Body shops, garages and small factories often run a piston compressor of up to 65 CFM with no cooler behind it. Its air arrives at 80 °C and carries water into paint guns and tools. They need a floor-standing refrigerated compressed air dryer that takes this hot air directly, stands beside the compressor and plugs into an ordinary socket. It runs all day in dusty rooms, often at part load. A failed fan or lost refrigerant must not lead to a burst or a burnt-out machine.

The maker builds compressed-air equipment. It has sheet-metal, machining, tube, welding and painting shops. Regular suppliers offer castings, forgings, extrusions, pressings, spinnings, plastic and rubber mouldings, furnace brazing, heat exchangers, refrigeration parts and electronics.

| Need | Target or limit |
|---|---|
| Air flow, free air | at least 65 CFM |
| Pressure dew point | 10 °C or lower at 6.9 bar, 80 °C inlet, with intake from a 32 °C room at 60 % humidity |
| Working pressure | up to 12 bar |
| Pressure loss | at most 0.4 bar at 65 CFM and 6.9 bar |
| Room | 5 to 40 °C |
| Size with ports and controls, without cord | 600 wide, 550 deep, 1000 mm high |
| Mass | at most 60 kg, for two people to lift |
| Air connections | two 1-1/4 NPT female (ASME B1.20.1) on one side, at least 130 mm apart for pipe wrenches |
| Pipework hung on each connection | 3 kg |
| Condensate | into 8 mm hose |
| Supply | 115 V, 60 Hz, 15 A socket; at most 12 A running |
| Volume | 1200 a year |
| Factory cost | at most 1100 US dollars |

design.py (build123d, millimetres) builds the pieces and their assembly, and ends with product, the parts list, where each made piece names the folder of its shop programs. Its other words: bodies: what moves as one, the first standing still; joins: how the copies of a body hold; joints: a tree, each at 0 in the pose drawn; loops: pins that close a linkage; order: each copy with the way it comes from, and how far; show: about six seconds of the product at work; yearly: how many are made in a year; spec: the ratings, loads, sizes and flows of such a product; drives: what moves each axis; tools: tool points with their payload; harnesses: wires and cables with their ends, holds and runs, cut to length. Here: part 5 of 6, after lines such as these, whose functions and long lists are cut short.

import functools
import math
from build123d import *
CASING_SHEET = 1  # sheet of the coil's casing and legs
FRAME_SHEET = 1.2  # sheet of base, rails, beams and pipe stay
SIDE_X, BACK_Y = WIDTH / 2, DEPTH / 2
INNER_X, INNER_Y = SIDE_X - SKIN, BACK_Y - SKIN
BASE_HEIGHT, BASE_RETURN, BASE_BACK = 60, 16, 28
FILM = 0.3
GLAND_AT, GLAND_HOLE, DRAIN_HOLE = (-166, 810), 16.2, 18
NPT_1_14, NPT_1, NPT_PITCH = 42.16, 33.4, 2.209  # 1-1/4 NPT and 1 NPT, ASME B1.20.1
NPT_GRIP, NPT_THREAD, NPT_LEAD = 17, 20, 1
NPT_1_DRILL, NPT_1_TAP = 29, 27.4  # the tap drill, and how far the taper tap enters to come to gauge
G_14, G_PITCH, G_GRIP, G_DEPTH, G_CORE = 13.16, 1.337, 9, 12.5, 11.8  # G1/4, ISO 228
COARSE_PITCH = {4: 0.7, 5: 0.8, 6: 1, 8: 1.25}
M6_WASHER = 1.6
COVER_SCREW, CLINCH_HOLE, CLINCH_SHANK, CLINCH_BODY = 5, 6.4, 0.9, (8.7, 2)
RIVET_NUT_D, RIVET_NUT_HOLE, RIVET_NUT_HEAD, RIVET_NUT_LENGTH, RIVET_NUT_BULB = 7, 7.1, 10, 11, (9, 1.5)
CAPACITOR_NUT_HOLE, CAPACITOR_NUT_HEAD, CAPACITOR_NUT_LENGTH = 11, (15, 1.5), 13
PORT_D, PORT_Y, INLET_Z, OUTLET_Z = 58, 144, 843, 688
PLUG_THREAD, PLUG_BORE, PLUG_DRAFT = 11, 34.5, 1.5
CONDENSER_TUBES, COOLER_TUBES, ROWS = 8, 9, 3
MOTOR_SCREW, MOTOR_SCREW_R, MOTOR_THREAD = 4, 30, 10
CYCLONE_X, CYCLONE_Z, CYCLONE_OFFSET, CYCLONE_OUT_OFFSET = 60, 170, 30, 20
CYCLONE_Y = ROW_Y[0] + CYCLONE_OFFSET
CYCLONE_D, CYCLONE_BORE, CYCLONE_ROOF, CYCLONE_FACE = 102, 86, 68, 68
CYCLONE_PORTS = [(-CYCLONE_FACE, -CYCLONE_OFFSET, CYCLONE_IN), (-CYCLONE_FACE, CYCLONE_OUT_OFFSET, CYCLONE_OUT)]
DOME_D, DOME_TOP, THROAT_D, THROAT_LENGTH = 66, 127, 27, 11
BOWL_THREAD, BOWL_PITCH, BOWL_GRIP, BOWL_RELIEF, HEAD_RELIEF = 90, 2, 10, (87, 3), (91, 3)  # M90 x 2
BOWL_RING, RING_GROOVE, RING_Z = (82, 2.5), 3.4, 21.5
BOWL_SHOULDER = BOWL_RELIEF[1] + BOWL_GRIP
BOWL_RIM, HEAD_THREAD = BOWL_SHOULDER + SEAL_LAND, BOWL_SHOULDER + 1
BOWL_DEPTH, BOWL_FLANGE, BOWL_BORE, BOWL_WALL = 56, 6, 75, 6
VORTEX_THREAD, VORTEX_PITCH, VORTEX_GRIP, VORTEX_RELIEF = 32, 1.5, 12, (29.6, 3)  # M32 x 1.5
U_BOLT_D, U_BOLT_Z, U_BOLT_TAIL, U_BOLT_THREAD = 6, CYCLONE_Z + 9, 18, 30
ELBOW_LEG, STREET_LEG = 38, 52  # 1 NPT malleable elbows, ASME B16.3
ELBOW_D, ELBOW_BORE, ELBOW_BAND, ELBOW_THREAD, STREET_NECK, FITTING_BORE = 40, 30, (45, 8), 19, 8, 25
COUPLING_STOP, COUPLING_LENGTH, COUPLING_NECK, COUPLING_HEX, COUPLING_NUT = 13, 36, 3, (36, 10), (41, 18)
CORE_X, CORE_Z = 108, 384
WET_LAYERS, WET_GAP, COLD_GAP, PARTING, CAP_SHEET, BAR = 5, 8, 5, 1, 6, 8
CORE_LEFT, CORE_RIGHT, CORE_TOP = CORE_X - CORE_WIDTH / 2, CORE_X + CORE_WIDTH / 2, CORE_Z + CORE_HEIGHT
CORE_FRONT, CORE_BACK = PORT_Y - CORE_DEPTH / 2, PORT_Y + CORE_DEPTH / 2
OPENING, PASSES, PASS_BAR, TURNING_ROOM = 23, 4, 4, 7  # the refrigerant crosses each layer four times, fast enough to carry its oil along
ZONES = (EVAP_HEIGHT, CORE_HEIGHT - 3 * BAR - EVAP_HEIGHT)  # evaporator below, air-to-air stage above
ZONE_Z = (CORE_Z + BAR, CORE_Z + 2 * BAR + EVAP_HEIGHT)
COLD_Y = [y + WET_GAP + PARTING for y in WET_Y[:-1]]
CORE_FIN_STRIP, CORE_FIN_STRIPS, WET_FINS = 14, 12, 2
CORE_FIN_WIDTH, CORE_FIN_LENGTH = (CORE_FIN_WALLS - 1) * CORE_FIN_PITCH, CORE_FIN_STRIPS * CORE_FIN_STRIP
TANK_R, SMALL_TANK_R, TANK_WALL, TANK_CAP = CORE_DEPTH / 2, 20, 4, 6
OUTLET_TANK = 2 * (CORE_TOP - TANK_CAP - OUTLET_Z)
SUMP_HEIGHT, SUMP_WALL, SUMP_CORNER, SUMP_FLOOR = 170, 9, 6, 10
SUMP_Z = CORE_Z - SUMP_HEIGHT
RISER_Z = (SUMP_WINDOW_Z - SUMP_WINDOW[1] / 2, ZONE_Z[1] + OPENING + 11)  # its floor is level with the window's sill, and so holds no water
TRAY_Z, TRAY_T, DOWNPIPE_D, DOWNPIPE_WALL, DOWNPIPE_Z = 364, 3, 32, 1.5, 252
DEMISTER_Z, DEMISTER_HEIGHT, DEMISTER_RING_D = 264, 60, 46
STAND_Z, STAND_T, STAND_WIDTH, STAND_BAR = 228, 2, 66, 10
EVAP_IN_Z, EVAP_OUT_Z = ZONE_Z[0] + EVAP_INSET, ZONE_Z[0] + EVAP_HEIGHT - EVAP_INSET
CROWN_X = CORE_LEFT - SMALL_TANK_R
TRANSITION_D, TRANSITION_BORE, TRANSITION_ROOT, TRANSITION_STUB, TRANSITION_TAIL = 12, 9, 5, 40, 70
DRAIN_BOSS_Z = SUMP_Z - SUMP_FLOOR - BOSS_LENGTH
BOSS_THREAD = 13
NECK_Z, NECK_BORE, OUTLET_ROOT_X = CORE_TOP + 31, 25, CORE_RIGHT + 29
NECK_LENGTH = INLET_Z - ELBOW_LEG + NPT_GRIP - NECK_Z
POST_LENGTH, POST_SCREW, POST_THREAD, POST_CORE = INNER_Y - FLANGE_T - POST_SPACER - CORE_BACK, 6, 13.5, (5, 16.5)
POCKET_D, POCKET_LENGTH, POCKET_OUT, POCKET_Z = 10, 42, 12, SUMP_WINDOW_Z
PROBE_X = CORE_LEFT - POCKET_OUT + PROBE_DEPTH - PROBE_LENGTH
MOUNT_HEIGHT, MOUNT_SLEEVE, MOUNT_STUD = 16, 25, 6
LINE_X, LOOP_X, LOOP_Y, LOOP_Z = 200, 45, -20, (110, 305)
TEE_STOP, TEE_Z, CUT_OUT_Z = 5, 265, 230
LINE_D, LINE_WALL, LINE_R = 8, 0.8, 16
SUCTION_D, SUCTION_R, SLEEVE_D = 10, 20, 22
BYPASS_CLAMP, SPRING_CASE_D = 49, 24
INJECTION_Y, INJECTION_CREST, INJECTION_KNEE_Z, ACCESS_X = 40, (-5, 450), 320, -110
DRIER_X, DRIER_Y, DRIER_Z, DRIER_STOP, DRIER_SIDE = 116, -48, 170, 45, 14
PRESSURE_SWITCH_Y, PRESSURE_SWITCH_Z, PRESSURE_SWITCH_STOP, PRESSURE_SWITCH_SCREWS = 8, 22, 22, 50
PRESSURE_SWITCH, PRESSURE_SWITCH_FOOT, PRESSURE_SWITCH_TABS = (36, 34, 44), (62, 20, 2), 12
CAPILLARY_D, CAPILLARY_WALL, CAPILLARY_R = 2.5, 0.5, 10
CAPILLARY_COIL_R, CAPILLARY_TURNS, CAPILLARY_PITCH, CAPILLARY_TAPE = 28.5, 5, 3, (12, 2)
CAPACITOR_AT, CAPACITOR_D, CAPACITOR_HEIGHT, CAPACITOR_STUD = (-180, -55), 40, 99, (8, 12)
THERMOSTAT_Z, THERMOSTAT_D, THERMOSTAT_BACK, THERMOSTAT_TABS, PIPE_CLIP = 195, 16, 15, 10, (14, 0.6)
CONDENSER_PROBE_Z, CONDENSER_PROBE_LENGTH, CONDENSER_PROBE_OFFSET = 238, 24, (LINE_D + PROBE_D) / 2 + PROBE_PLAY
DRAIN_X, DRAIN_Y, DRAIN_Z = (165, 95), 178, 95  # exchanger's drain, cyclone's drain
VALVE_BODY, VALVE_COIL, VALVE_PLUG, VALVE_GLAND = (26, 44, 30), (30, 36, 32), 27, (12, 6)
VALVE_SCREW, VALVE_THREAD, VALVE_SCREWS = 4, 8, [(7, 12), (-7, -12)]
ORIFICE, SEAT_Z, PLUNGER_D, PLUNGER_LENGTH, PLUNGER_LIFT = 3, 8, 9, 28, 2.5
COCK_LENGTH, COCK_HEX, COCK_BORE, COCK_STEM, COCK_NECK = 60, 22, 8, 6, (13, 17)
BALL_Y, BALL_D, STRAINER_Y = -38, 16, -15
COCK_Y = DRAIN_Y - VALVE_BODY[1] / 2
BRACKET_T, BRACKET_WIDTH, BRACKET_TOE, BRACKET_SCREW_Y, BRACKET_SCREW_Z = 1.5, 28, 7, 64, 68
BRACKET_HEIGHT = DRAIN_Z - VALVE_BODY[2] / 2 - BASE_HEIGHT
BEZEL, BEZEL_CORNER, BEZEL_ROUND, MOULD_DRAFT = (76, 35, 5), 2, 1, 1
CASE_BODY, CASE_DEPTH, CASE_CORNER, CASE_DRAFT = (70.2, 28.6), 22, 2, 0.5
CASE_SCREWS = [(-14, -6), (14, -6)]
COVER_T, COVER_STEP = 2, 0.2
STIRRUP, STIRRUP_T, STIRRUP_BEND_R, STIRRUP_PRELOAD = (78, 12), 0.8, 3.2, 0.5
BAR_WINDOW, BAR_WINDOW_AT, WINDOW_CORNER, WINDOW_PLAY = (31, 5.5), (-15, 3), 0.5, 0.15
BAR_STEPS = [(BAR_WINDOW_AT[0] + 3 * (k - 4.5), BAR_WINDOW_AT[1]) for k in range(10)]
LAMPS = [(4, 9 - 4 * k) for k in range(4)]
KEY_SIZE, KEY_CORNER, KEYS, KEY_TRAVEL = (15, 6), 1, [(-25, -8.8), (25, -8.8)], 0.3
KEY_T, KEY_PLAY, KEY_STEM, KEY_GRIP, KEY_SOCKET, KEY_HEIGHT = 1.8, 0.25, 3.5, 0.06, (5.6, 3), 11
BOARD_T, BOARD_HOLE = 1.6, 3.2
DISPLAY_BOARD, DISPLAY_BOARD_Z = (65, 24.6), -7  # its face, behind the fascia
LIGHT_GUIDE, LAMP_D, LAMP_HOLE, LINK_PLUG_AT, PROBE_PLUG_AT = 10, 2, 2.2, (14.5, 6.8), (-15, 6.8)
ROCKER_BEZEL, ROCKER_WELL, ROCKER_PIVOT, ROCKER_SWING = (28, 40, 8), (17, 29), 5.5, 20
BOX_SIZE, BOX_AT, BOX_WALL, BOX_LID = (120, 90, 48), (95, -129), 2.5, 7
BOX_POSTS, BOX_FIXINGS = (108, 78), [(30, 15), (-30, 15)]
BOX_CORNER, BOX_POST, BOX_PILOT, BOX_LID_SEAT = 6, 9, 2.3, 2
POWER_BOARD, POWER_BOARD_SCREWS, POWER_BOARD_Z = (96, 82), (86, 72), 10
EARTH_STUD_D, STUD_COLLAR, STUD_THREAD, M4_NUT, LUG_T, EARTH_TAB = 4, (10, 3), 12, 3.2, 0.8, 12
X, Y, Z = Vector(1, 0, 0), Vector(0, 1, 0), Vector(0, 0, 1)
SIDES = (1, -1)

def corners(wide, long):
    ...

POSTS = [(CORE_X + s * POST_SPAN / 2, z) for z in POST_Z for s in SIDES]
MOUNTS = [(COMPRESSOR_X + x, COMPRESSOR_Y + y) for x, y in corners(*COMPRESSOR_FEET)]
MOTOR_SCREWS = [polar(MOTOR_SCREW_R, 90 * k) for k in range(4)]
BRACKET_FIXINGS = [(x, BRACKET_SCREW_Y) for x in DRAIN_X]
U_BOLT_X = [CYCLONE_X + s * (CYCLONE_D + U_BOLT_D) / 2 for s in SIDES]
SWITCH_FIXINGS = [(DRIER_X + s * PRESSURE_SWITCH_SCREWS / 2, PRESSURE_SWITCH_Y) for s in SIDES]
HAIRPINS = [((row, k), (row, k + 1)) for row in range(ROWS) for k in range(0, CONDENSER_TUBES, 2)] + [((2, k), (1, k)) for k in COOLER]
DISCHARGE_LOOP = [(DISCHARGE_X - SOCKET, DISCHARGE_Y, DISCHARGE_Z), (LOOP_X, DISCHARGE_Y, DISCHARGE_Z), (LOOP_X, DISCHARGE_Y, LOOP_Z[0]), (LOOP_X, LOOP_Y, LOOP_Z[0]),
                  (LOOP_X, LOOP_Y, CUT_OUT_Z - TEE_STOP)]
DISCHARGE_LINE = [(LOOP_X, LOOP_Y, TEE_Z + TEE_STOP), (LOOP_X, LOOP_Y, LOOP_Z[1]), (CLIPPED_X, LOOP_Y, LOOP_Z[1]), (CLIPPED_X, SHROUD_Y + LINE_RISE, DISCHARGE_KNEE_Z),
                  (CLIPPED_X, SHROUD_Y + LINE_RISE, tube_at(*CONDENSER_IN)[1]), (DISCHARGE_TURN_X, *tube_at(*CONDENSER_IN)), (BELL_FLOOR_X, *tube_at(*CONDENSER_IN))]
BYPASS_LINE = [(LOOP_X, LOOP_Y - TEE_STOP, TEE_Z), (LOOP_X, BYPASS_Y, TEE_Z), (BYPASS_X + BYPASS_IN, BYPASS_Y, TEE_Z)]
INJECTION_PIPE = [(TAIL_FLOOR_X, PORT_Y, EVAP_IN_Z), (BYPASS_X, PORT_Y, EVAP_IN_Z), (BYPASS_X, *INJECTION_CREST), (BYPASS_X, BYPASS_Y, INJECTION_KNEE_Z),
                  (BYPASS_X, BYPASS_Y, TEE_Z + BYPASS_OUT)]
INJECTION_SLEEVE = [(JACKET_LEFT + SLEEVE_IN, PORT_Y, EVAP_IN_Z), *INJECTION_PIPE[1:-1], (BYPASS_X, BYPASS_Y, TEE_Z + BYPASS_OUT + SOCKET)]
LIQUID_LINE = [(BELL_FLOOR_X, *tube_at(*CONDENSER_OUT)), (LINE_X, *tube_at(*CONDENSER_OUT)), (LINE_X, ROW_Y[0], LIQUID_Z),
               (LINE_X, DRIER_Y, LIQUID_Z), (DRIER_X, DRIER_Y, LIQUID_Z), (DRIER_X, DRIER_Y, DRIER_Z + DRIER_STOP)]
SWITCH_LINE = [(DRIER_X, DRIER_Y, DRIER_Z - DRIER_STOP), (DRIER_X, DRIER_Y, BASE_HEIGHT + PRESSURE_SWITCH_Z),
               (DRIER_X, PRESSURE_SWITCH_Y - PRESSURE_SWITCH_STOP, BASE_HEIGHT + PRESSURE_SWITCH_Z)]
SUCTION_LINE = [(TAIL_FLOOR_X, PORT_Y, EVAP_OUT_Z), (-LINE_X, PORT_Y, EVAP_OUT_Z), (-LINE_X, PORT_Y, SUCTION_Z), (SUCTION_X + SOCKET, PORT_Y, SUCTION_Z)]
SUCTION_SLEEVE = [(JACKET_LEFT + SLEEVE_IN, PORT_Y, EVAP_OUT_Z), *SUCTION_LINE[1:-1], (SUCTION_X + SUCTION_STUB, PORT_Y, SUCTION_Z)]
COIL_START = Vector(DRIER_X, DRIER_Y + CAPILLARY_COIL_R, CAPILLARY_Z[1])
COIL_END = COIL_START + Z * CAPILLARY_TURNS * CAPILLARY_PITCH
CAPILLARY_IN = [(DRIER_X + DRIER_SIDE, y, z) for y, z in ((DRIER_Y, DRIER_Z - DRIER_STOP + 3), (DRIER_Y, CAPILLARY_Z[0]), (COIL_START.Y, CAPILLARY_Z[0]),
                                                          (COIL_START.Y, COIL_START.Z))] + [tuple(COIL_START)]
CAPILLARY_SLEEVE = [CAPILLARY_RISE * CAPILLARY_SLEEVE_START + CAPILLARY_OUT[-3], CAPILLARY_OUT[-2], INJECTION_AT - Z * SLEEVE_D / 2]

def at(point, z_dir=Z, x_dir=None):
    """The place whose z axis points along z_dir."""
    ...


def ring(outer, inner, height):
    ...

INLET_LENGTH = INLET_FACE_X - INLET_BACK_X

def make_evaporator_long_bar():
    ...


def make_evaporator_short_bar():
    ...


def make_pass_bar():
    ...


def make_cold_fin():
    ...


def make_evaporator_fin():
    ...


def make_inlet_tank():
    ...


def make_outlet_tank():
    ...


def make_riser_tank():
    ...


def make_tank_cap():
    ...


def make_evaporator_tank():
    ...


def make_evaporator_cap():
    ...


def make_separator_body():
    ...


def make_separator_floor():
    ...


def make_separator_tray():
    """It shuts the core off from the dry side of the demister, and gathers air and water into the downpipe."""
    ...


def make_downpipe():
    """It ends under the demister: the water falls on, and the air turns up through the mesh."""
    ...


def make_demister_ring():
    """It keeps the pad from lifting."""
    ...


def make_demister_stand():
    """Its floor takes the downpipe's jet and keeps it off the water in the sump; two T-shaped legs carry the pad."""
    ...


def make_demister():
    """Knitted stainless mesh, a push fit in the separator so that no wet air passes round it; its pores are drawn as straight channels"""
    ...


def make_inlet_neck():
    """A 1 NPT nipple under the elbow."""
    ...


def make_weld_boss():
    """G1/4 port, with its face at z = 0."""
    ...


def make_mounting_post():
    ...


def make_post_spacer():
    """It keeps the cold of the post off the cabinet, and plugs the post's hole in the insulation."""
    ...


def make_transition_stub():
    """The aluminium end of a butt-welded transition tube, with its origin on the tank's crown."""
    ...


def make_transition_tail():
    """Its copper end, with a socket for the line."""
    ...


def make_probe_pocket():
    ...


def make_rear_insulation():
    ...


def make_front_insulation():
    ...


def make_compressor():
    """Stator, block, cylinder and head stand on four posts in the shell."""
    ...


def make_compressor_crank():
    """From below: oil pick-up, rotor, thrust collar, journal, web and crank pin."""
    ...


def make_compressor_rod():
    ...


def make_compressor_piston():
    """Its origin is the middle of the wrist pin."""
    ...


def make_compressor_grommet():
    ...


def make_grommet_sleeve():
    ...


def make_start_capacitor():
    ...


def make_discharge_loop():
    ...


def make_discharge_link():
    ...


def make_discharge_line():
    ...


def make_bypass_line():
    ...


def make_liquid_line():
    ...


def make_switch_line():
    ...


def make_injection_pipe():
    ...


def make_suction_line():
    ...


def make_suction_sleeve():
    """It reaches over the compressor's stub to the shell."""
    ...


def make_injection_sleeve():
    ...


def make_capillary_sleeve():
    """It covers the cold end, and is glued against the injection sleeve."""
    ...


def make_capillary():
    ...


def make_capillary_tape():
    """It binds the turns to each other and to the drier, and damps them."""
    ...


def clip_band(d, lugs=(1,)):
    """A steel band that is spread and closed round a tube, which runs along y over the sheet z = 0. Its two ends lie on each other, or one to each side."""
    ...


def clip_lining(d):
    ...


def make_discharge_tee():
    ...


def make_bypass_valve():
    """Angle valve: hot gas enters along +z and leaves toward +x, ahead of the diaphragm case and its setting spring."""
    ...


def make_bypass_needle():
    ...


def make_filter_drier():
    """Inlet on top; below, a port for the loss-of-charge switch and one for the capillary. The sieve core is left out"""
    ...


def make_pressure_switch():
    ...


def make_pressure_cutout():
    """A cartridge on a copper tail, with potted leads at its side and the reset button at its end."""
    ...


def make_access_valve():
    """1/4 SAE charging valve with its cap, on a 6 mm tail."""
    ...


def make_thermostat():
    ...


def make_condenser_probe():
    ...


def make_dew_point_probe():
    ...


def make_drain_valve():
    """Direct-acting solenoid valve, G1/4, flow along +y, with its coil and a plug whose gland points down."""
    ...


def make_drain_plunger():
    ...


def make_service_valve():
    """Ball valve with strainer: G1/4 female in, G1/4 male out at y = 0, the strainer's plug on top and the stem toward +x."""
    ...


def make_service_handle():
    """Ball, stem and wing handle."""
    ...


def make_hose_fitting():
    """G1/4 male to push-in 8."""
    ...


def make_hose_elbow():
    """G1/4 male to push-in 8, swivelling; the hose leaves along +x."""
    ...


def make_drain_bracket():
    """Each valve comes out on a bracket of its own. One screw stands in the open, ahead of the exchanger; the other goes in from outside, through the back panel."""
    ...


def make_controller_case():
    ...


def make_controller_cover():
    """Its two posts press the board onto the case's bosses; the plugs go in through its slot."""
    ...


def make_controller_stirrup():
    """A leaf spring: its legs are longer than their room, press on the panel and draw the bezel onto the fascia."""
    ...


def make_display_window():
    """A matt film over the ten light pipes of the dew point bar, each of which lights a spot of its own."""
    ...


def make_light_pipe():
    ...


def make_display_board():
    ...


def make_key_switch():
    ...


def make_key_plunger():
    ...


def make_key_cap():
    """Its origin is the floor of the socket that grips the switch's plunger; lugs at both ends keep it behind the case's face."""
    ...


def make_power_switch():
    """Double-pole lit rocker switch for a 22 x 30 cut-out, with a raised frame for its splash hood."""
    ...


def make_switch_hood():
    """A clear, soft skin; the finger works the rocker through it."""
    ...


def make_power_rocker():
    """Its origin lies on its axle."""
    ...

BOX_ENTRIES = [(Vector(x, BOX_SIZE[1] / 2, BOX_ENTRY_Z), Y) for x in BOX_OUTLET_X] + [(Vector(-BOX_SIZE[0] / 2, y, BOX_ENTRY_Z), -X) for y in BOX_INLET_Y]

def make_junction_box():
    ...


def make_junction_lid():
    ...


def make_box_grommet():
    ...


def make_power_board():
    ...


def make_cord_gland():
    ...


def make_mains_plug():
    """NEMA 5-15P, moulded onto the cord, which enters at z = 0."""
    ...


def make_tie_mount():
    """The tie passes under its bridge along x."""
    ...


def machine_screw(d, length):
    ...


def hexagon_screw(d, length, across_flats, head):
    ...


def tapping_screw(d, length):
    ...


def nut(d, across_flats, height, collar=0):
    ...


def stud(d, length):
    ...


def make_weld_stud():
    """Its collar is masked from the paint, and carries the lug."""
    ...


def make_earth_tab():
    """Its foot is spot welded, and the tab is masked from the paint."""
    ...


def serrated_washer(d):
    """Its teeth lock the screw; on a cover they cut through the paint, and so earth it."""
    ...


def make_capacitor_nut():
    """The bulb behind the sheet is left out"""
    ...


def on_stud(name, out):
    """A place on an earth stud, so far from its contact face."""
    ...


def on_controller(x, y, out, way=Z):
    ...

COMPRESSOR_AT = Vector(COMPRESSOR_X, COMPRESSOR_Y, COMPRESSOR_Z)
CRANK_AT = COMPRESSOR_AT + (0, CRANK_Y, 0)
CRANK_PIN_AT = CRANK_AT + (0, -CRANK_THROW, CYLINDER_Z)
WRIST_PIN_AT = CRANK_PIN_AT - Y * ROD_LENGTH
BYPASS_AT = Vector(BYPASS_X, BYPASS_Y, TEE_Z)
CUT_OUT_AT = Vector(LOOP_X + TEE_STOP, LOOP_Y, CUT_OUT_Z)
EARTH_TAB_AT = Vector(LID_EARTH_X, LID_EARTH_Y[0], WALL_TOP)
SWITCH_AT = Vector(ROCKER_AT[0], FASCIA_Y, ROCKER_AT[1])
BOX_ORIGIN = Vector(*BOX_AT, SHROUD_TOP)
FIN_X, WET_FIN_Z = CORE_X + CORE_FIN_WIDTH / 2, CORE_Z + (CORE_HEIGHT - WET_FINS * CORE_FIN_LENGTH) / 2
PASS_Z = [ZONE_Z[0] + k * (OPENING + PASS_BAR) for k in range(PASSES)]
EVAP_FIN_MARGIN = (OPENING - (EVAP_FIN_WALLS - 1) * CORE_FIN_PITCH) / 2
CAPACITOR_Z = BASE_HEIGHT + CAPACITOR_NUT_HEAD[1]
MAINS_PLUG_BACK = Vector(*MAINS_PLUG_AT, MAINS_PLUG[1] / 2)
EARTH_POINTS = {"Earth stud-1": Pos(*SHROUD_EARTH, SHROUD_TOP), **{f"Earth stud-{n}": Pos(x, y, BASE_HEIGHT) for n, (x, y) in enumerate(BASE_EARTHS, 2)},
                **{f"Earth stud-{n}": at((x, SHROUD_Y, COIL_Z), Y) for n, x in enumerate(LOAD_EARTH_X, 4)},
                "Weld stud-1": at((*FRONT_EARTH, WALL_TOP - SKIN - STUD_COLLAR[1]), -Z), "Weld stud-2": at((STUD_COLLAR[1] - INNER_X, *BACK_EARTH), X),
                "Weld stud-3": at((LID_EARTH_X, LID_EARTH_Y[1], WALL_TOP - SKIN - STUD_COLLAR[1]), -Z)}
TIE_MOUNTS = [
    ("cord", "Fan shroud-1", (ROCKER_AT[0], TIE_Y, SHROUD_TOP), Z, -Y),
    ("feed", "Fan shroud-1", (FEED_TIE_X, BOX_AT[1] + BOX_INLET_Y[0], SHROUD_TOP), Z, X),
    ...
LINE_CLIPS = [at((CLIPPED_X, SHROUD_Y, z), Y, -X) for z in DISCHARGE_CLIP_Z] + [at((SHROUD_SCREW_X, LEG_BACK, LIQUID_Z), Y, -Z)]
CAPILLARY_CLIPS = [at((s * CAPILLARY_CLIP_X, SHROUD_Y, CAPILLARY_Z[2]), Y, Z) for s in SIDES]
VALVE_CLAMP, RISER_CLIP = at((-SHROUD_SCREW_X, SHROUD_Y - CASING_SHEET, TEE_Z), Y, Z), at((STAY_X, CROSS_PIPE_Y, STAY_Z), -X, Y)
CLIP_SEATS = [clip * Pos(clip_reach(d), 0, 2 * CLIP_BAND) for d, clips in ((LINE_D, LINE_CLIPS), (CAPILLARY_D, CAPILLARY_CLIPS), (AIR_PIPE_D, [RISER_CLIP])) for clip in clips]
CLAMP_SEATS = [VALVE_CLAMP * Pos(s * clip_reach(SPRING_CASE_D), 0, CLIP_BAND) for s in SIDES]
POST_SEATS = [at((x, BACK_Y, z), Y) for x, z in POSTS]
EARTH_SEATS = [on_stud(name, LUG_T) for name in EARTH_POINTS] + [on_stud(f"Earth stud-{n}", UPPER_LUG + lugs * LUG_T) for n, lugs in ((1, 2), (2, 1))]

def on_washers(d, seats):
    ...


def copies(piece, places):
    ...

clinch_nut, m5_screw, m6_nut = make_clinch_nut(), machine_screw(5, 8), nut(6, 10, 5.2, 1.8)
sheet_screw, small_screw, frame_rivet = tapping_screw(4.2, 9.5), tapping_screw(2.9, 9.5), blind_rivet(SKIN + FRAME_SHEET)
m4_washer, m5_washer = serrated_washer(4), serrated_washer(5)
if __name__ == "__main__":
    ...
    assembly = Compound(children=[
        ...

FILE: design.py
        *copies(make_cold_fin(), [at((FIN_X, y, ZONE_Z[1] + (ZONES[1] - CORE_FIN_LENGTH) / 2), Y, -X) for y in COLD_Y]),  # Cold fin
        *copies(make_evaporator_long_bar(), [Pos(CORE_RIGHT - BAR, y, ZONE_Z[0]) for y in COLD_Y]),  # Evaporator long bar
        *copies(make_evaporator_short_bar(), [Pos(CORE_LEFT, y, ZONE_Z[0] + OPENING) for y in COLD_Y]),  # Evaporator short bar
        *copies(make_pass_bar(), [Pos(CORE_LEFT + BAR + k % 2 * TURNING_ROOM, y, z + OPENING) for y in COLD_Y for k, z in enumerate(PASS_Z[:-1])]),  # Pass bar
        *copies(make_evaporator_fin(), [at((CORE_LEFT + BAR + TURNING_ROOM, y, z + EVAP_FIN_MARGIN), Y, Z) for y in COLD_Y for z in PASS_Z]),  # Evaporator fin
        at((CORE_LEFT + TANK_CAP, PORT_Y, CORE_TOP), X, Z) * make_inlet_tank(),  # Inlet tank-1
        Pos(CORE_RIGHT, PORT_Y, OUTLET_Z - OUTLET_TANK / 2) * make_outlet_tank(),  # Outlet tank-1
        Pos(CORE_RIGHT, PORT_Y, RISER_Z[0]) * make_riser_tank(),  # Riser tank-1
        *copies(make_tank_cap(), [at((x, PORT_Y, CORE_TOP), X, Z) for x in (CORE_LEFT, CORE_RIGHT - TANK_CAP)]
                + [Pos(CORE_RIGHT, PORT_Y, z) for z in (OUTLET_Z - OUTLET_TANK / 2 - TANK_CAP, OUTLET_Z + OUTLET_TANK / 2, RISER_Z[0] - TANK_CAP, RISER_Z[1])]),  # Tank cap
        *copies(make_evaporator_tank(), [at((CORE_LEFT, CORE_FRONT + TANK_CAP, z), Y, -X) for z in (EVAP_IN_Z, EVAP_OUT_Z)]),  # Evaporator tank
        *copies(make_evaporator_cap(), [at((CORE_LEFT, y, z), Y, -X) for z in (EVAP_IN_Z, EVAP_OUT_Z) for y in (CORE_FRONT, CORE_BACK - TANK_CAP)]),  # Evaporator cap
        Pos(CORE_X, PORT_Y, SUMP_Z) * make_separator_body(),  # Separator body-1
        Pos(CORE_X, PORT_Y, SUMP_Z - SUMP_FLOOR) * make_separator_floor(),  # Separator floor-1
        Pos(CORE_X, PORT_Y, TRAY_Z) * make_separator_tray(),  # Separator tray-1
        Pos(CORE_X, PORT_Y, DOWNPIPE_Z) * make_downpipe(),  # Downpipe-1
        Pos(CORE_X, PORT_Y, DEMISTER_Z + DEMISTER_HEIGHT) * make_demister_ring(),  # Demister ring-1
        Pos(CORE_X, PORT_Y, STAND_Z) * make_demister_stand(),  # Demister stand-1
        Pos(CORE_X, PORT_Y, DEMISTER_Z) * make_demister(),  # Demister-1
        Pos(CORE_X, PORT_Y, NECK_Z) * make_inlet_neck(),  # Inlet neck-1
        at((CORE_X, PORT_Y, DRAIN_BOSS_Z), -Z) * make_weld_boss(),  # Weld boss-1
        *copies(make_transition_stub(), [at((CROWN_X, PORT_Y, z), -X) for z in (EVAP_IN_Z, EVAP_OUT_Z)]),  # Transition stub
        *copies(make_transition_tail(), [at((CROWN_X - TRANSITION_STUB, PORT_Y, z), -X) for z in (EVAP_IN_Z, EVAP_OUT_Z)]),  # Transition tail
        *copies(make_mounting_post(), [at((x, CORE_BACK + POST_LENGTH, z), Y) for x, z in POSTS]),  # Mounting post
        *copies(make_post_spacer(), [at((x, CORE_BACK + POST_LENGTH, z), Y) for x, z in POSTS]),  # Post spacer
        *copies(machine_screw(6, 25), on_washers(6, POST_SEATS)),  # Post screw
        *copies(serrated_washer(6), POST_SEATS),  # Post washer
        at((CORE_LEFT - POCKET_OUT, PORT_Y, POCKET_Z), -X) * make_probe_pocket(),  # Probe pocket-1
        at((PROBE_X, PORT_Y, POCKET_Z), -X) * make_dew_point_probe(),  # Dew point probe-1
        Pos(CORE_X, PORT_Y, CORE_Z) * make_front_insulation(),  # Front insulation-1
        Pos(CORE_X, PORT_Y, CORE_Z) * make_rear_insulation(),  # Rear insulation-1

        Pos(COMPRESSOR_AT) * make_compressor(),  # Compressor-1
        Pos(CRANK_AT) * make_compressor_crank(),  # Compressor crank-1
        Pos(CRANK_PIN_AT) * make_compressor_rod(),  # Compressor rod-1
        Pos(WRIST_PIN_AT) * make_compressor_piston(),  # Compressor piston-1
        *copies(make_compressor_grommet(), [Pos(x, y, BASE_HEIGHT) for x, y in MOUNTS]),  # Compressor grommet
        *copies(make_grommet_sleeve(), [Pos(x, y, BASE_HEIGHT) for x, y in MOUNTS]),  # Grommet sleeve
        *copies(stud(MOUNT_STUD, 38), [Pos(x, y, BASE_HEIGHT - FRAME_SHEET) for x, y in MOUNTS]),  # Compressor stud
        *copies(ring(18, 6.4, M6_WASHER), [Pos(x, y, BASE_HEIGHT + MOUNT_SLEEVE) for x, y in MOUNTS]),  # Compressor washer
        *copies(m6_nut, [Pos(x, y, BASE_HEIGHT + MOUNT_SLEEVE + M6_WASHER) for x, y in MOUNTS]),  # Compressor nut
        Pos(*CAPACITOR_AT, CAPACITOR_Z) * make_start_capacitor(),  # Start capacitor-1
        Pos(*CAPACITOR_AT, BASE_HEIGHT) * make_capacitor_nut(),  # Capacitor nut-1
        Pos(DISCHARGE_LOOP[0]) * make_discharge_loop(),  # Discharge loop-1
        *copies(make_discharge_tee(), [at((LOOP_X, LOOP_Y, TEE_Z), X, Z), at((LOOP_X, LOOP_Y, CUT_OUT_Z), Y, Z)]),  # Discharge tee
        Pos(LOOP_X, LOOP_Y, CUT_OUT_Z + TEE_STOP) * make_discharge_link(),  # Discharge link-1
        at(CUT_OUT_AT, X) * make_pressure_cutout(),  # Pressure cutout-1
        Pos(DISCHARGE_LINE[0]) * make_discharge_line(),  # Discharge line-1
        Pos(BYPASS_LINE[0]) * make_bypass_line(),  # Bypass line-1
        at(BYPASS_AT, -X, Z) * make_bypass_valve(),  # Bypass valve-1
        at(BYPASS_AT, -X, Z) * make_bypass_needle(),  # Bypass needle-1
        Pos(INJECTION_PIPE[0]) * make_injection_pipe(),  # Injection pipe-1
        Pos(INJECTION_SLEEVE[0]) * make_injection_sleeve(),  # Injection sleeve-1
        Pos(SUCTION_LINE[0]) * make_suction_line(),  # Suction line-1
        Pos(SUCTION_SLEEVE[0]) * make_suction_sleeve(),  # Suction sleeve-1
        Pos(ACCESS_X, PORT_Y, EVAP_OUT_Z + SUCTION_D / 4) * make_access_valve(),  # Access valve-1
        Pos(LIQUID_LINE[0]) * make_liquid_line(),  # Liquid line-1
        Pos(DRIER_X, DRIER_Y, DRIER_Z) * make_filter_drier(),  # Filter drier-1
        Pos(CAPILLARY_IN[0]) * make_capillary(),  # Capillary-1
        Pos(CAPILLARY_SLEEVE[0]) * make_capillary_sleeve(),  # Capillary sleeve-1
        Pos(DRIER_X, DRIER_Y, (COIL_START.Z + COIL_END.Z - CAPILLARY_TAPE[0]) / 2) * make_capillary_tape(),  # Capillary tape-1
        *copies(clip_band(LINE_D), LINE_CLIPS),  # Line clip
        *copies(clip_lining(LINE_D), LINE_CLIPS),  # Line clip lining
        *copies(clip_band(CAPILLARY_D), CAPILLARY_CLIPS),  # Capillary clip
        *copies(clip_lining(CAPILLARY_D), CAPILLARY_CLIPS),  # Capillary clip lining
        VALVE_CLAMP * clip_band(SPRING_CASE_D, SIDES),  # Valve clamp-1
        VALVE_CLAMP * clip_lining(SPRING_CASE_D),  # Valve clamp lining-1
        *copies(sheet_screw, CLIP_SEATS),  # Clip screw
        *copies(hexagon_screw(4.2, 9.5, 7, 2.8), CLAMP_SEATS),  # Clamp screw
        Pos(SWITCH_LINE[0]) * make_switch_line(),  # Switch line-1
        Pos(DRIER_X, PRESSURE_SWITCH_Y, BASE_HEIGHT) * make_pressure_switch(),  # Pressure switch-1
        *copies(sheet_screw, [Pos(x, y, BASE_HEIGHT + PRESSURE_SWITCH_FOOT[2]) for x, y in SWITCH_FIXINGS]),  # Switch screw
        at((LOOP_X, LOOP_Y, THERMOSTAT_Z), Z, -X) * make_thermostat(),  # Thermostat-1
        at((DRIER_X, DRIER_Y, CONDENSER_PROBE_Z), Z, Y) * make_condenser_probe(),  # Condenser probe-1

        *copies(make_drain_bracket(), [Pos(x, DRAIN_Y, BASE_HEIGHT) for x in DRAIN_X]),  # Drain bracket
        *copies(sheet_screw, [Pos(x, y, BASE_HEIGHT + BRACKET_T) for x, y in BRACKET_FIXINGS] + [at((x, BACK_Y, BRACKET_SCREW_Z), Y) for x in DRAIN_X]),  # Bracket screw
        *copies(make_drain_valve(), [Pos(x, DRAIN_Y, DRAIN_Z) for x in DRAIN_X]),  # Drain valve
        *copies(make_drain_plunger(), [Pos(x, DRAIN_Y, DRAIN_Z + SEAT_Z) for x in DRAIN_X]),  # Drain plunger
        *copies(machine_screw(4, 8), [at((x + u, DRAIN_Y + v, BASE_HEIGHT + BRACKET_HEIGHT - BRACKET_T), -Z) for x in DRAIN_X for u, v in VALVE_SCREWS]),  # Valve screw
        *copies(make_service_valve(), [Pos(x, COCK_Y, DRAIN_Z) for x in DRAIN_X]),  # Service valve
        *copies(make_service_handle(), [at((x, COCK_Y + BALL_Y, DRAIN_Z), X, -Z) for x in DRAIN_X]),  # Service handle
        *copies(make_hose_fitting(), [at((x, y, DRAIN_Z), way) for y, way in ((COCK_Y - COCK_LENGTH, -Y), (COCK_Y + VALVE_BODY[1], Y)) for x in DRAIN_X]),  # Hose fitting
        *copies(make_hose_elbow(), [at((CORE_X, PORT_Y, DRAIN_BOSS_Z), -Z, -Y), at((CYCLONE_X, CYCLONE_Y, CYCLONE_Z - BOWL_DEPTH), -Z, Y)]),  # Hose elbow

        at(SWITCH_AT, -Y) * make_power_switch(),  # Power switch-1
        at(SWITCH_AT - Y * ROCKER_PIVOT, -Y) * Rot(X=ROCKER_SWING / 2) * make_power_rocker(),  # Power rocker-1
        at(SWITCH_AT - Y * ROCKER_BEZEL[2], -Y) * make_switch_hood(),  # Switch hood-1
        on_controller(0, 0, 0) * make_controller_case(),  # Controller case-1
        on_controller(0, 0, -CASE_DEPTH) * make_controller_cover(),  # Controller cover-1
        on_controller(0, CASE_SCREWS[0][1], -CASE_DEPTH - COVER_T - STIRRUP_T) * make_controller_stirrup(),  # Controller stirrup-1
        *copies(tapping_screw(2.9, 25), [on_controller(x, y, -CASE_DEPTH - COVER_T - STIRRUP_T, -Z) for x, y in CASE_SCREWS]),  # Controller screw
        on_controller(*BAR_WINDOW_AT, BEZEL[2] - FILM) * make_display_window(),  # Display window-1
        *copies(make_light_pipe(), [on_controller(x, y, BEZEL[2] - LIGHT_GUIDE - under) for under, row in ((0, LAMPS), (FILM, BAR_STEPS)) for x, y in row]),  # Light pipe
        on_controller(0, 0, DISPLAY_BOARD_Z - BOARD_T) * make_display_board(),  # Display board-1
        *copies(make_key_switch(), [on_controller(x, y, DISPLAY_BOARD_Z) for x, y in KEYS]),  # Key switch
        *copies(make_key_plunger(), [on_controller(x, y, DISPLAY_BOARD_Z) for x, y in KEYS]),  # Key plunger

        *copies(make_key_cap(), [on_controller(x, y, DISPLAY_BOARD_Z + KEY_HEIGHT) for x, y in KEYS]),  # Key cap
        Pos(BOX_ORIGIN) * make_junction_box(),  # Junction box-1
        Pos(BOX_ORIGIN + Z * BOX_SIZE[2]) * make_junction_lid(),  # Junction lid-1
        *copies(sheet_screw, [Pos(BOX_ORIGIN + (x, y, BOX_WALL)) for x, y in BOX_FIXINGS]),  # Box screw
        *copies(small_screw, [Pos(BOX_ORIGIN + (x, y, BOX_SIZE[2] + BOX_LID_SEAT)) for x, y in corners(*BOX_POSTS)]),  # Box lid screw
        *copies(make_box_grommet(), [at(BOX_ORIGIN + mouth, way) for mouth, way in BOX_ENTRIES]),  # Box grommet
        Pos(BOX_ORIGIN + Z * POWER_BOARD_Z) * make_power_board(),  # Power board-1
        *copies(small_screw, [Pos(BOX_ORIGIN + (x, y, POWER_BOARD_Z + BOARD_T)) for x, y in corners(*POWER_BOARD_SCREWS)]),  # Board screw
        at((GLAND_AT[0], BACK_Y, GLAND_AT[1]), Y) * make_cord_gland(),  # Cord gland-1
        at((GLAND_AT[0], INNER_Y, GLAND_AT[1]), -Y) * nut(16, 24, 8),  # Gland nut-1
        *copies(stud(EARTH_STUD_D, 16), [on_stud(name, -sheet) for name, sheet in zip(EARTH_POINTS, (CASING_SHEET, *[FRAME_SHEET] * 2, *[CASING_SHEET] * 2))]),  # Earth stud
        *copies(make_weld_stud(), [on_stud(f"Weld stud-{n}", -STUD_COLLAR[1]) for n in (1, 2, 3)]),  # Weld stud
        at(EARTH_TAB_AT, -Z) * make_earth_tab(),  # Earth tab-1
        *copies(nut(EARTH_STUD_D, 7, M4_NUT), on_washers(4, EARTH_SEATS)),  # Earth nut
        *copies(m4_washer, EARTH_SEATS),  # Earth washer
        *copies(make_tie_mount(), [at(face, up, along.cross(up)) for _, _, face, up, along in TIE_MOUNTS]),  # Tie mount
        at(MAINS_PLUG_BACK, -X) * make_mains_plug(),  # Mains plug-1
    ])


# ---------------------------------------------------------------- the product
def named(piece, *numbers):
    return [f"{piece}-{n}" for n in numbers]


def first(piece, count):
    return named(piece, *range(1, count + 1))


def made(material, finish, *pieces, **more):
    return {piece: {"folder": piece.lower().replace(" ", "_"), "material": material, "finish": finish, **more} for piece in pieces}


def bought(name, *pieces, **more):
    return {piece: {"bought": name, **more} for piece in pieces}


def unit(name, piece, material, finish, grams, **more):
    return bought(name, piece, material=material, finish=finish, grams=grams, **more)


def thread(male, d, pitch, start, way, length):
    return {"male": male, "d": d, "pitch": pitch, "from": list(Vector(start)), "to": list(Vector(start) + way * length)}


def metric(male, d, start, way, length):
    return thread(male, d, COARSE_PITCH[d], start, way, length)


def put(what, way, travel, **more):
    return {"put": [what] if isinstance(what, str) else what, "from": list(way), "travel": travel, **more}


def led(what, *moves):
    return {"put": [what] if isinstance(what, str) else what, "path": [list(move) for move in moves]}


def locked(screw, numbers, *moves):
    """Two steps: the lock washers, then their screws or nuts."""
    return [led(named(piece, *numbers), *moves) for piece in (f"{screw.split()[0]} washer", screw)]


def group(name, start, *steps):
    return {"group": name, "steps": [{"put": [start] if isinstance(start, str) else start}, *steps]}


def joined(how, ones, others):
    """Joins each of ones to each of others."""
    return [[a, b, how] for a in ([ones] if isinstance(ones, str) else ones) for b in ([others] if isinstance(others, str) else others)]


def paired(how, ones, others):
    return [[a, b, how] for a, b in zip(ones, others)]


def joint(name, kind, point, axis, on="frame", **more):
    return {"name": name, "type": kind, "on": on, "moves": name, "at": list(point), "axis": list(axis), **more}


def ties_on(copy, normal=None):
    """The tie mounts that stick to a copy, or to those of its faces that look one way."""
    return [f"Tie mount-{n}" for n, (_, host, _, up, _) in enumerate(TIE_MOUNTS, 1) if host == copy and normal in (None, up)]


def tube_copy(tube):
    """The copy whose belled end lies at this place of the coil."""
    for n, pair in enumerate(HAIRPINS, 1):
        if tube in pair:
            return f"Hairpin-{n}"
    return f"Straight tube-{tube[1] - CONDENSER_TUBES + 1}"


AIR_BAR, REFRIGERANT_BAR = 14, 25  # the cut-out opens at 0.8 of what the refrigerant side is built and tested for
BLUE = "#2e9ad8 paint"
COMPRESSOR = "hermetic piston compressor R134a 12.3 cm3, motor 115 V 60 Hz 520 W, with start relay and thermal protector"
FAN_MOTOR = "fan motor with built-in run capacitor, 115 V 60 Hz 75 W 2600 rpm, thermally protected"
DRAIN_VALVE = "solenoid valve G1/4, normally closed, orifice 3, 16 bar, 115 V 8 W"
SERVICE_VALVE = "ball valve with strainer G1/4, 16 bar"
BYPASS_VALVE = "hot gas bypass valve R134a, set to 2.1 bar"
POWER_SWITCH = "lit double-pole rocker switch 22 x 30 with splash hood, 16 A 250 V"
KEY_SWITCH = "tact switch 6 x 6 x 11"
TRANSITION = "copper-aluminium transition tube 12 x 115 for refrigerant, butt-welded and sleeved"
LINE_CLIP, CAPILLARY_CLIP, VALVE_CLIP, PIPE_P_CLIP = (f"{clip} x 12, silicone lined" for clip in ("P-clip DIN 3016, 8", "P-clip 2.5", "two-lug pipe clip 24", "P-clip DIN 3016, 28"))

PIECES = {
    **made("steel DC01", BLUE, "Front panel", "Back panel", "Side panel", "Lid", "Port filler"),
    **made("galvanised steel DX51D", "zinc steel", "Base", "Base beam", "Side rail", "Right end plate", "Left end plate", "Fan shroud",
           "Plenum partition", "Right leg", "Left leg", "Cyclone beam", "Drain bracket", "Pipe stay"),
    **made("stainless spring steel 301", "stainless steel", "Controller stirrup", flexible=True),
    **made("PET", "#8f8c92 plastic", "Fascia"),
    **made("PET", "#a9a9ad plastic", "Rating label"),
    **made("aluminium 6061-T6", "aluminium", "Inlet port", threads=[thread(False, NPT_1_14, NPT_PITCH, (0, 0, 0), -Z, NPT_THREAD),
           thread(False, NPT_1, NPT_PITCH, -Z * INLET_LENGTH, Z, NPT_THREAD)]),
    **made("aluminium 6061-T6", "aluminium", "Outlet port", threads=[thread(False, NPT_1_14, NPT_PITCH, (0, 0, 0), -Z, NPT_THREAD)]),
    **made("HDPE", "#f2dc1e plastic", "Shipping plug", threads=[thread(True, NPT_1_14, NPT_PITCH, (0, 0, 0), -Z, PLUG_THREAD)]),
    **made("aluminium 5052-H32", "aluminium", "Port bracket", "Exchanger strap", "Impeller", "Demister stand", "Tank cap", "Evaporator cap", "Separator floor",
           "Separator tray", "Demister ring", "Cyclone baffle"),
    **made("aluminium 3003-H14", "#7d7672 aluminium", "Condenser fins", "Aftercooler fins"),
    **made("copper", "#a8836e copper", "Hairpin", "Straight tube", set=True),
    **made("copper", "copper", "Return bend", "Header stub", "Inlet header", "Outlet header", "Header plug", "Cross pipe", "Discharge loop", "Discharge line",
           "Discharge link", "Bypass line", "Injection pipe", "Suction line", "Liquid line", "Switch line"),
    **made("copper", "copper", "Capillary", flexible=True),
    **made("foam", "black foam", "Air seal", "Port gasket"),
    **made("aluminium 6061-T6", "aluminium", "Fan hub", "Mounting post", "Probe pocket", "Separator body"),
    **made("aluminium A356", "dark grey paint", "Cyclone head", threads=[
        thread(False, BOWL_THREAD, BOWL_PITCH, (0, 0, 0), Z, HEAD_THREAD),
        thread(False, VORTEX_THREAD, VORTEX_PITCH, Z * CYCLONE_ROOF, Z, THROAT_LENGTH), *[thread(False, NPT_1, NPT_PITCH, port, X, NPT_1_TAP) for port in CYCLONE_PORTS]]),
    **made("aluminium A356", "dark grey paint", "Cyclone bowl",
           threads=[thread(True, BOWL_THREAD, BOWL_PITCH, Z * BOWL_SHOULDER, -Z, BOWL_GRIP), thread(False, G_14, G_PITCH, -Z * BOWL_DEPTH, Z, BOSS_THREAD)]),
    **made("aluminium 6061-T6", "aluminium", "Vortex tube", threads=[thread(True, VORTEX_THREAD, VORTEX_PITCH, Z * VORTEX_GRIP, -Z, VORTEX_GRIP - VORTEX_RELIEF[1])]),
    **made("aluminium 3003-H14", "aluminium", "Cap sheet", "Wet bar", "Cross bar", "Long bar", "Short bar", "Wet fin", "Cold fin",
           "Evaporator long bar", "Evaporator short bar", "Pass bar", "Evaporator fin"),
    **made("aluminium 3003 brazing sheet", "aluminium", "Parting sheet"),
    **made("aluminium 6063-T6", "aluminium", "Inlet tank", "Outlet tank", "Riser tank", "Evaporator tank", "Downpipe"),
    **made("aluminium 6061-T6", "aluminium", "Inlet neck", threads=[thread(True, NPT_1, NPT_PITCH, Z * NECK_LENGTH, -Z, NPT_THREAD + NPT_PITCH)]),
    **made("aluminium 6061-T6", "aluminium", "Weld boss", threads=[thread(False, G_14, G_PITCH, (0, 0, 0), -Z, BOSS_THREAD)]),
    **made("foam", "#a9abad plastic", "Front insulation", "Rear insulation"),  # closed-cell polyurethane, poured
    **made("ABS V0", "black plastic", "Controller case", "Controller cover"),
    **made("ABS", "#b9b7ad plastic", "Key cap"),
    **made("PET", "#d8d6cc plastic", "Display window"),
    **made("FR4", "green plastic", "Display board", "Power board"),

    **unit(COMPRESSOR, "Compressor", "steel", "black paint", 9400),
    **unit(COMPRESSOR, "Compressor crank", "steel", "steel", 1350),
    **unit(COMPRESSOR, "Compressor rod", "aluminium", "aluminium", 20),
    **unit(COMPRESSOR, "Compressor piston", "cast iron", "steel", 80),
    **unit("compressor mounting grommet 28 x 25", "Compressor grommet", "rubber EPDM", "black rubber", 12),
    **unit("spacer sleeve 9 x 6.4 x 25", "Grommet sleeve", "steel", "zinc steel", 6),
    **unit("large washer ISO 7093 M6", "Compressor washer", "steel", "zinc steel", 3),
    **unit("motor start capacitor 189-227 uF 165 V, M8 stud", "Start capacitor", "PP", "white plastic", 130,
           threads=[metric(True, CAPACITOR_STUD[0], (0, 0, 0), -Z, CAPACITOR_STUD[1])]),
    **unit(FAN_MOTOR, "Fan motor", "aluminium", "dark grey paint", 1150, threads=[metric(False, MOTOR_SCREW, (x, y, 0), Z, MOTOR_THREAD) for x, y in MOTOR_SCREWS]),
    **unit(FAN_MOTOR, "Fan shaft", "steel", "steel", 50),
    **unit("wire basket fan guard 200", "Fan guard", "steel", "zinc steel", 330),
    **unit("malleable iron elbow 1 NPT, galvanised", "Elbow", "cast iron", "zinc steel", 290,
           threads=[thread(False, NPT_1, NPT_PITCH, way * ELBOW_LEG, -way, ELBOW_THREAD) for way in (X, Z)]),
    **unit("malleable iron street elbow 1 NPT, galvanised", "Street elbow", "cast iron", "zinc steel", 300,
           threads=[thread(False, NPT_1, NPT_PITCH, X * ELBOW_LEG, -X, ELBOW_THREAD), thread(True, NPT_1, NPT_PITCH, Z * STREET_LEG, -Z, NPT_THREAD + NPT_PITCH)]),
    **unit("industrial cutting-ring compression fitting 28 x 1 NPT male, 25 bar at 120 C on lined copper tube", "Pipe coupling", "brass", "brass", 230,
           threads=[thread(True, NPT_1, NPT_PITCH, Z * COUPLING_NECK, -Z, NPT_GRIP + COUPLING_NECK)]),
    **unit("knurled tube liner for 28 x 1, 25 long", "Pipe liner", "brass", "brass", 8.5),
    **unit("knitted mesh demister pad 82 x 62 x 60, bore 32", "Demister", "stainless steel 304", "stainless steel", 52),
    **unit("wire turbulator 7.9 x 310, wire 0.6, pitch 7.5", "Turbulator", "stainless steel 304", "stainless steel", 2.2, flexible=True),
    **unit("copper solder tee 8", "Discharge tee", "copper", "copper", 12),
    **unit(TRANSITION, "Transition stub", "aluminium 3003", "aluminium", 6),
    **unit(TRANSITION, "Transition tail", "copper", "copper", 30),
    **unit("glass-epoxy spacer 22 x 6.6 x 8", "Post spacer", "FR4", "#b5b56a plastic", 5),
    **unit(LINE_CLIP, "Line clip", "steel", "zinc steel", 3.5, flexible=True),
    **unit(LINE_CLIP, "Line clip lining", "silicone", "black rubber", 0.7),
    **unit(CAPILLARY_CLIP, "Capillary clip", "steel", "zinc steel", 2.3, flexible=True),
    **unit(CAPILLARY_CLIP, "Capillary clip lining", "silicone", "black rubber", 0.3),
    **unit(VALVE_CLIP, "Valve clamp", "steel", "zinc steel", 6.5, flexible=True),
    **unit(VALVE_CLIP, "Valve clamp lining", "silicone", "black rubber", 2),
    **unit(PIPE_P_CLIP, "Pipe clip", "steel", "zinc steel", 7.5, flexible=True),
    **unit(PIPE_P_CLIP, "Pipe clip lining", "silicone", "black rubber", 2),
    **unit("self-adhesive butyl damping tape 12 x 2", "Capillary tape", "rubber", "black rubber", 6),
    **unit(BYPASS_VALVE, "Bypass valve", "brass", "brass", 290),
    **unit(BYPASS_VALVE, "Bypass needle", "stainless steel 304", "stainless steel", 6),
    **unit("filter drier R134a 50 cm3, solder ends", "Filter drier", "copper", "#3f9e2d paint", 240),
    **unit("loss-of-charge pressure switch, opens under 0.7 bar, bears 35 bar, 115 V 13 A", "Pressure switch", "brass", "#1c1cd8 paint", 90),
    **unit("cartridge high pressure switch, opens at 20 bar, manual reset, gas to 120 C, 8 mm tail, potted leads, 115 V 13 A", "Pressure cutout", "brass", "black plastic", 45),
    **unit("access valve 1/4 SAE with cap, 6 mm tail", "Access valve", "brass", "brass", 20),
    **unit("pipe insulation sleeve 10 x 6, slit", "Suction sleeve", "foam", "black foam", 12),
    **unit("pipe insulation sleeve 10 x 6, slit, short", "Injection sleeve", "foam", "black foam", 10),
    **unit("capillary insulation sleeve 2.5 x 5, slit", "Capillary sleeve", "foam", "black foam", 1.5),
    **unit("clip-on thermostat, opens at 113 C, 115 V 15 A", "Thermostat", "stainless steel 304", "stainless steel", 8),
    **unit("clip-on NTC probe 10k", "Condenser probe", "stainless steel 304", "stainless steel", 5),
    **unit("NTC probe 10k, 6 x 50", "Dew point probe", "stainless steel 304", "stainless steel", 5),
    **unit(DRAIN_VALVE, "Drain valve", "brass", "grey paint", 300, threads=[thread(False, G_14, G_PITCH, Y * s * VALVE_BODY[1] / 2, Y * -s, G_DEPTH) for s in SIDES]
           + [metric(False, VALVE_SCREW, (x, y, -VALVE_BODY[2] / 2), Z, VALVE_THREAD) for x, y in VALVE_SCREWS]),
    **unit(DRAIN_VALVE, "Drain plunger", "stainless steel 430", "stainless steel", 13),
    **unit(SERVICE_VALVE, "Service valve", "brass", "brass", 150,
           threads=[thread(True, G_14, G_PITCH, (0, 0, 0), Y, G_GRIP), thread(False, G_14, G_PITCH, -Y * COCK_LENGTH, Y, G_DEPTH)]),
    **unit(SERVICE_VALVE, "Service handle", "brass", "#e08a1e paint", 25),
    **unit("push-in fitting G1/4 x 8", "Hose fitting", "brass", "nickel", 20, threads=[thread(True, G_14, G_PITCH, (0, 0, 0), -Z, G_GRIP)]),
    **unit("push-in swivel elbow G1/4 x 8", "Hose elbow", "brass", "nickel", 35, threads=[thread(True, G_14, G_PITCH, (0, 0, 0), -Z, G_GRIP)]),
    **unit(POWER_SWITCH, "Power switch", "PA6 V0", "black plastic", 16),
    **unit(POWER_SWITCH, "Power rocker", "PC V0", "#0c7a45 plastic", 3),
    **unit(POWER_SWITCH, "Switch hood", "silicone", "clear", 1),
    **unit(KEY_SWITCH, "Key switch", "brass", "black plastic", 0.3),
    **unit(KEY_SWITCH, "Key plunger", "PA6", "black plastic", 0.1),
    **unit("light pipe 2 x 10", "Light pipe", "PC", "#d8d6cc plastic", 0.04),
    **unit("junction box 120 x 90 x 55, base", "Junction box", "ABS V0", "#b4b6b6 plastic", 90),
    **unit("junction box 120 x 90 x 55, cover", "Junction lid", "ABS V0", "#b4b6b6 plastic", 35),
    **unit("open grommet 20 x 16", "Box grommet", "rubber EPDM", "black rubber", 1.5),
    **unit("moulded mains plug NEMA 5-15P, 125 V 15 A", "Mains plug", "PVC", "black plastic", 30),
    **unit("self-adhesive cable tie mount 19 x 19", "Tie mount", "PA6", "#c4c4be plastic", 1),
    **bought("GLAND M16", "Cord gland"),
    **bought("ISO4035 M16x1.5", "Gland nut"),
    **bought(f"ORING {BOWL_RING[0]}x{BOWL_RING[1]}", "Bowl ring"),
    **bought("blind rivet 4.8 x 8, dome head", "Base rivet", "Rail rivet", "Beam rivet", material="steel", finish="zinc steel", grams=1.5, set=True),
    **unit("blind rivet 4.8 x 10, dome head", "Flange rivet", "steel", "zinc steel", 1.7, set=True),
    **bought("RIVET 3x5", "Hub rivet"),
    **bought("CLINCH M5", "Frame nut", "Coil nut", "Guard nut", "Leg nut"),
    **bought("ISO4017 M5x10", "Leg screw"),
    **unit("blind rivet nut M5, flat head, knurled", "Rivet nut", "steel", "zinc steel", 2, set=True, threads=[metric(False, COVER_SCREW, Z, -Z, RIVET_NUT_LENGTH + 1)]),
    **unit("blind rivet nut M8, flat head", "Capacitor nut", "steel", "zinc steel", 7,
           threads=[metric(False, CAPACITOR_STUD[0], Z * CAPACITOR_NUT_HEAD[1], -Z, CAPACITOR_NUT_HEAD[1] + CAPACITOR_NUT_LENGTH)]),
    **bought("ISO7045 M5x12", "Lid screw"),
    **bought("ISO7045 M5x8", "Panel screw", "Coil screw", "Guard screw"),
    **bought("ISO7045 M4x10", "Motor screw"),
    **bought("ISO7045 M4x8", "Valve screw"),
    **bought("ISO7045 M4x8", "Baffle screw", material="stainless steel 316", finish="stainless steel"),  # with threadlocker
    **bought("ISO7045 M6x25", "Post screw", material="stainless steel 304", finish="stainless steel"),
    **bought("ISO4026 M4x6", "Set screw"),
    **bought("TAPPING 4.2x9.5", "Shroud screw", "Switch screw", "Bracket screw", "Box screw", "Beam screw", "Partition screw", "Clip screw", "Stay screw"),
    **unit("hexagon head tapping screw ISO 1479 ST4.2 x 9.5 F", "Clamp screw", "steel", "zinc steel", 1.7, threads=[thread(True, 4.2, -1.4, (0, 0, 0), -Z, 9.5)]),
    **bought("TAPPING 2.9x9.5", "Box lid screw", "Board screw"),
    **bought("TAPPING 2.9x25", "Controller screw"),
    **bought("STUD M6x38", "Compressor stud"),
    **bought("STUD M4x16", "Earth stud"),
    **unit("earthing weld stud M4 x 12 with collar", "Weld stud", "stainless steel 304", "stainless steel", 3,
           threads=[metric(True, EARTH_STUD_D, Z * STUD_COLLAR[1], Z, STUD_THREAD)]),
    **unit("earthing weld tab 6.3 x 0.8", "Earth tab", "steel", "nickel", 0.8),
    **unit("U-bolt M6 for 102 tube", "U bolt", "steel", "zinc steel", 65,
           threads=[metric(True, U_BOLT_D, (x - CYCLONE_X, CYCLONE_D / 2 + U_BOLT_TAIL, 0), -Y, U_BOLT_THREAD) for x in U_BOLT_X]),
    **unit("pressed saddle for U-bolt 102", "Saddle", "steel", "zinc steel", 55),
    **bought("ISO7089 M6", "U bolt washer"),
    **unit("serrated lock washer DIN 6798 A M6", "Post washer", "steel", "zinc steel", 0.35),
    **bought("serrated lock washer DIN 6798 A M5", "Panel washer", "Lid washer", "Coil washer", "Leg washer", "Guard washer", material="steel", finish="zinc steel", grams=0.25),
    **bought("serrated lock washer DIN 6798 A M4", "Motor washer", "Earth washer", material="steel", finish="zinc steel", grams=0.14),
    **bought("ISO7040 M6", "Compressor nut", "U bolt nut"),
    **bought("ISO4032 M4", "Earth nut"),
}

# The core's layers from front to back, each between two of its plates.
CORE_PLATES = ["Cap sheet-1", *first("Parting sheet", 2 * len(COLD_Y)), "Cap sheet-2"]
WET_LAYER = {"Wet bar": 2, "Wet fin": WET_FINS}
COLD_LAYER = {"Cross bar": 3, "Long bar": 1, "Short bar": 1, "Cold fin": 1, "Evaporator long bar": 1, "Evaporator short bar": 1, "Pass bar": PASSES - 1, "Evaporator fin": PASSES}
CORE_LAYERS = [[copy for piece, count in (COLD_LAYER if n % 2 else WET_LAYER).items() for copy in first(piece, (n // 2 + 1) * count)[-count:]]
               for n in range(len(CORE_PLATES) - 1)]
LIGHT_PIPES = first("Light pipe", len(LAMPS + BAR_STEPS))
CLIP_BANDS = [*first("Line clip", len(LINE_CLIPS)), *first("Capillary clip", len(CAPILLARY_CLIPS)), "Valve clamp-1", "Pipe clip-1"]
CLIP_LININGS = [band.replace("-", " lining-") for band in CLIP_BANDS]
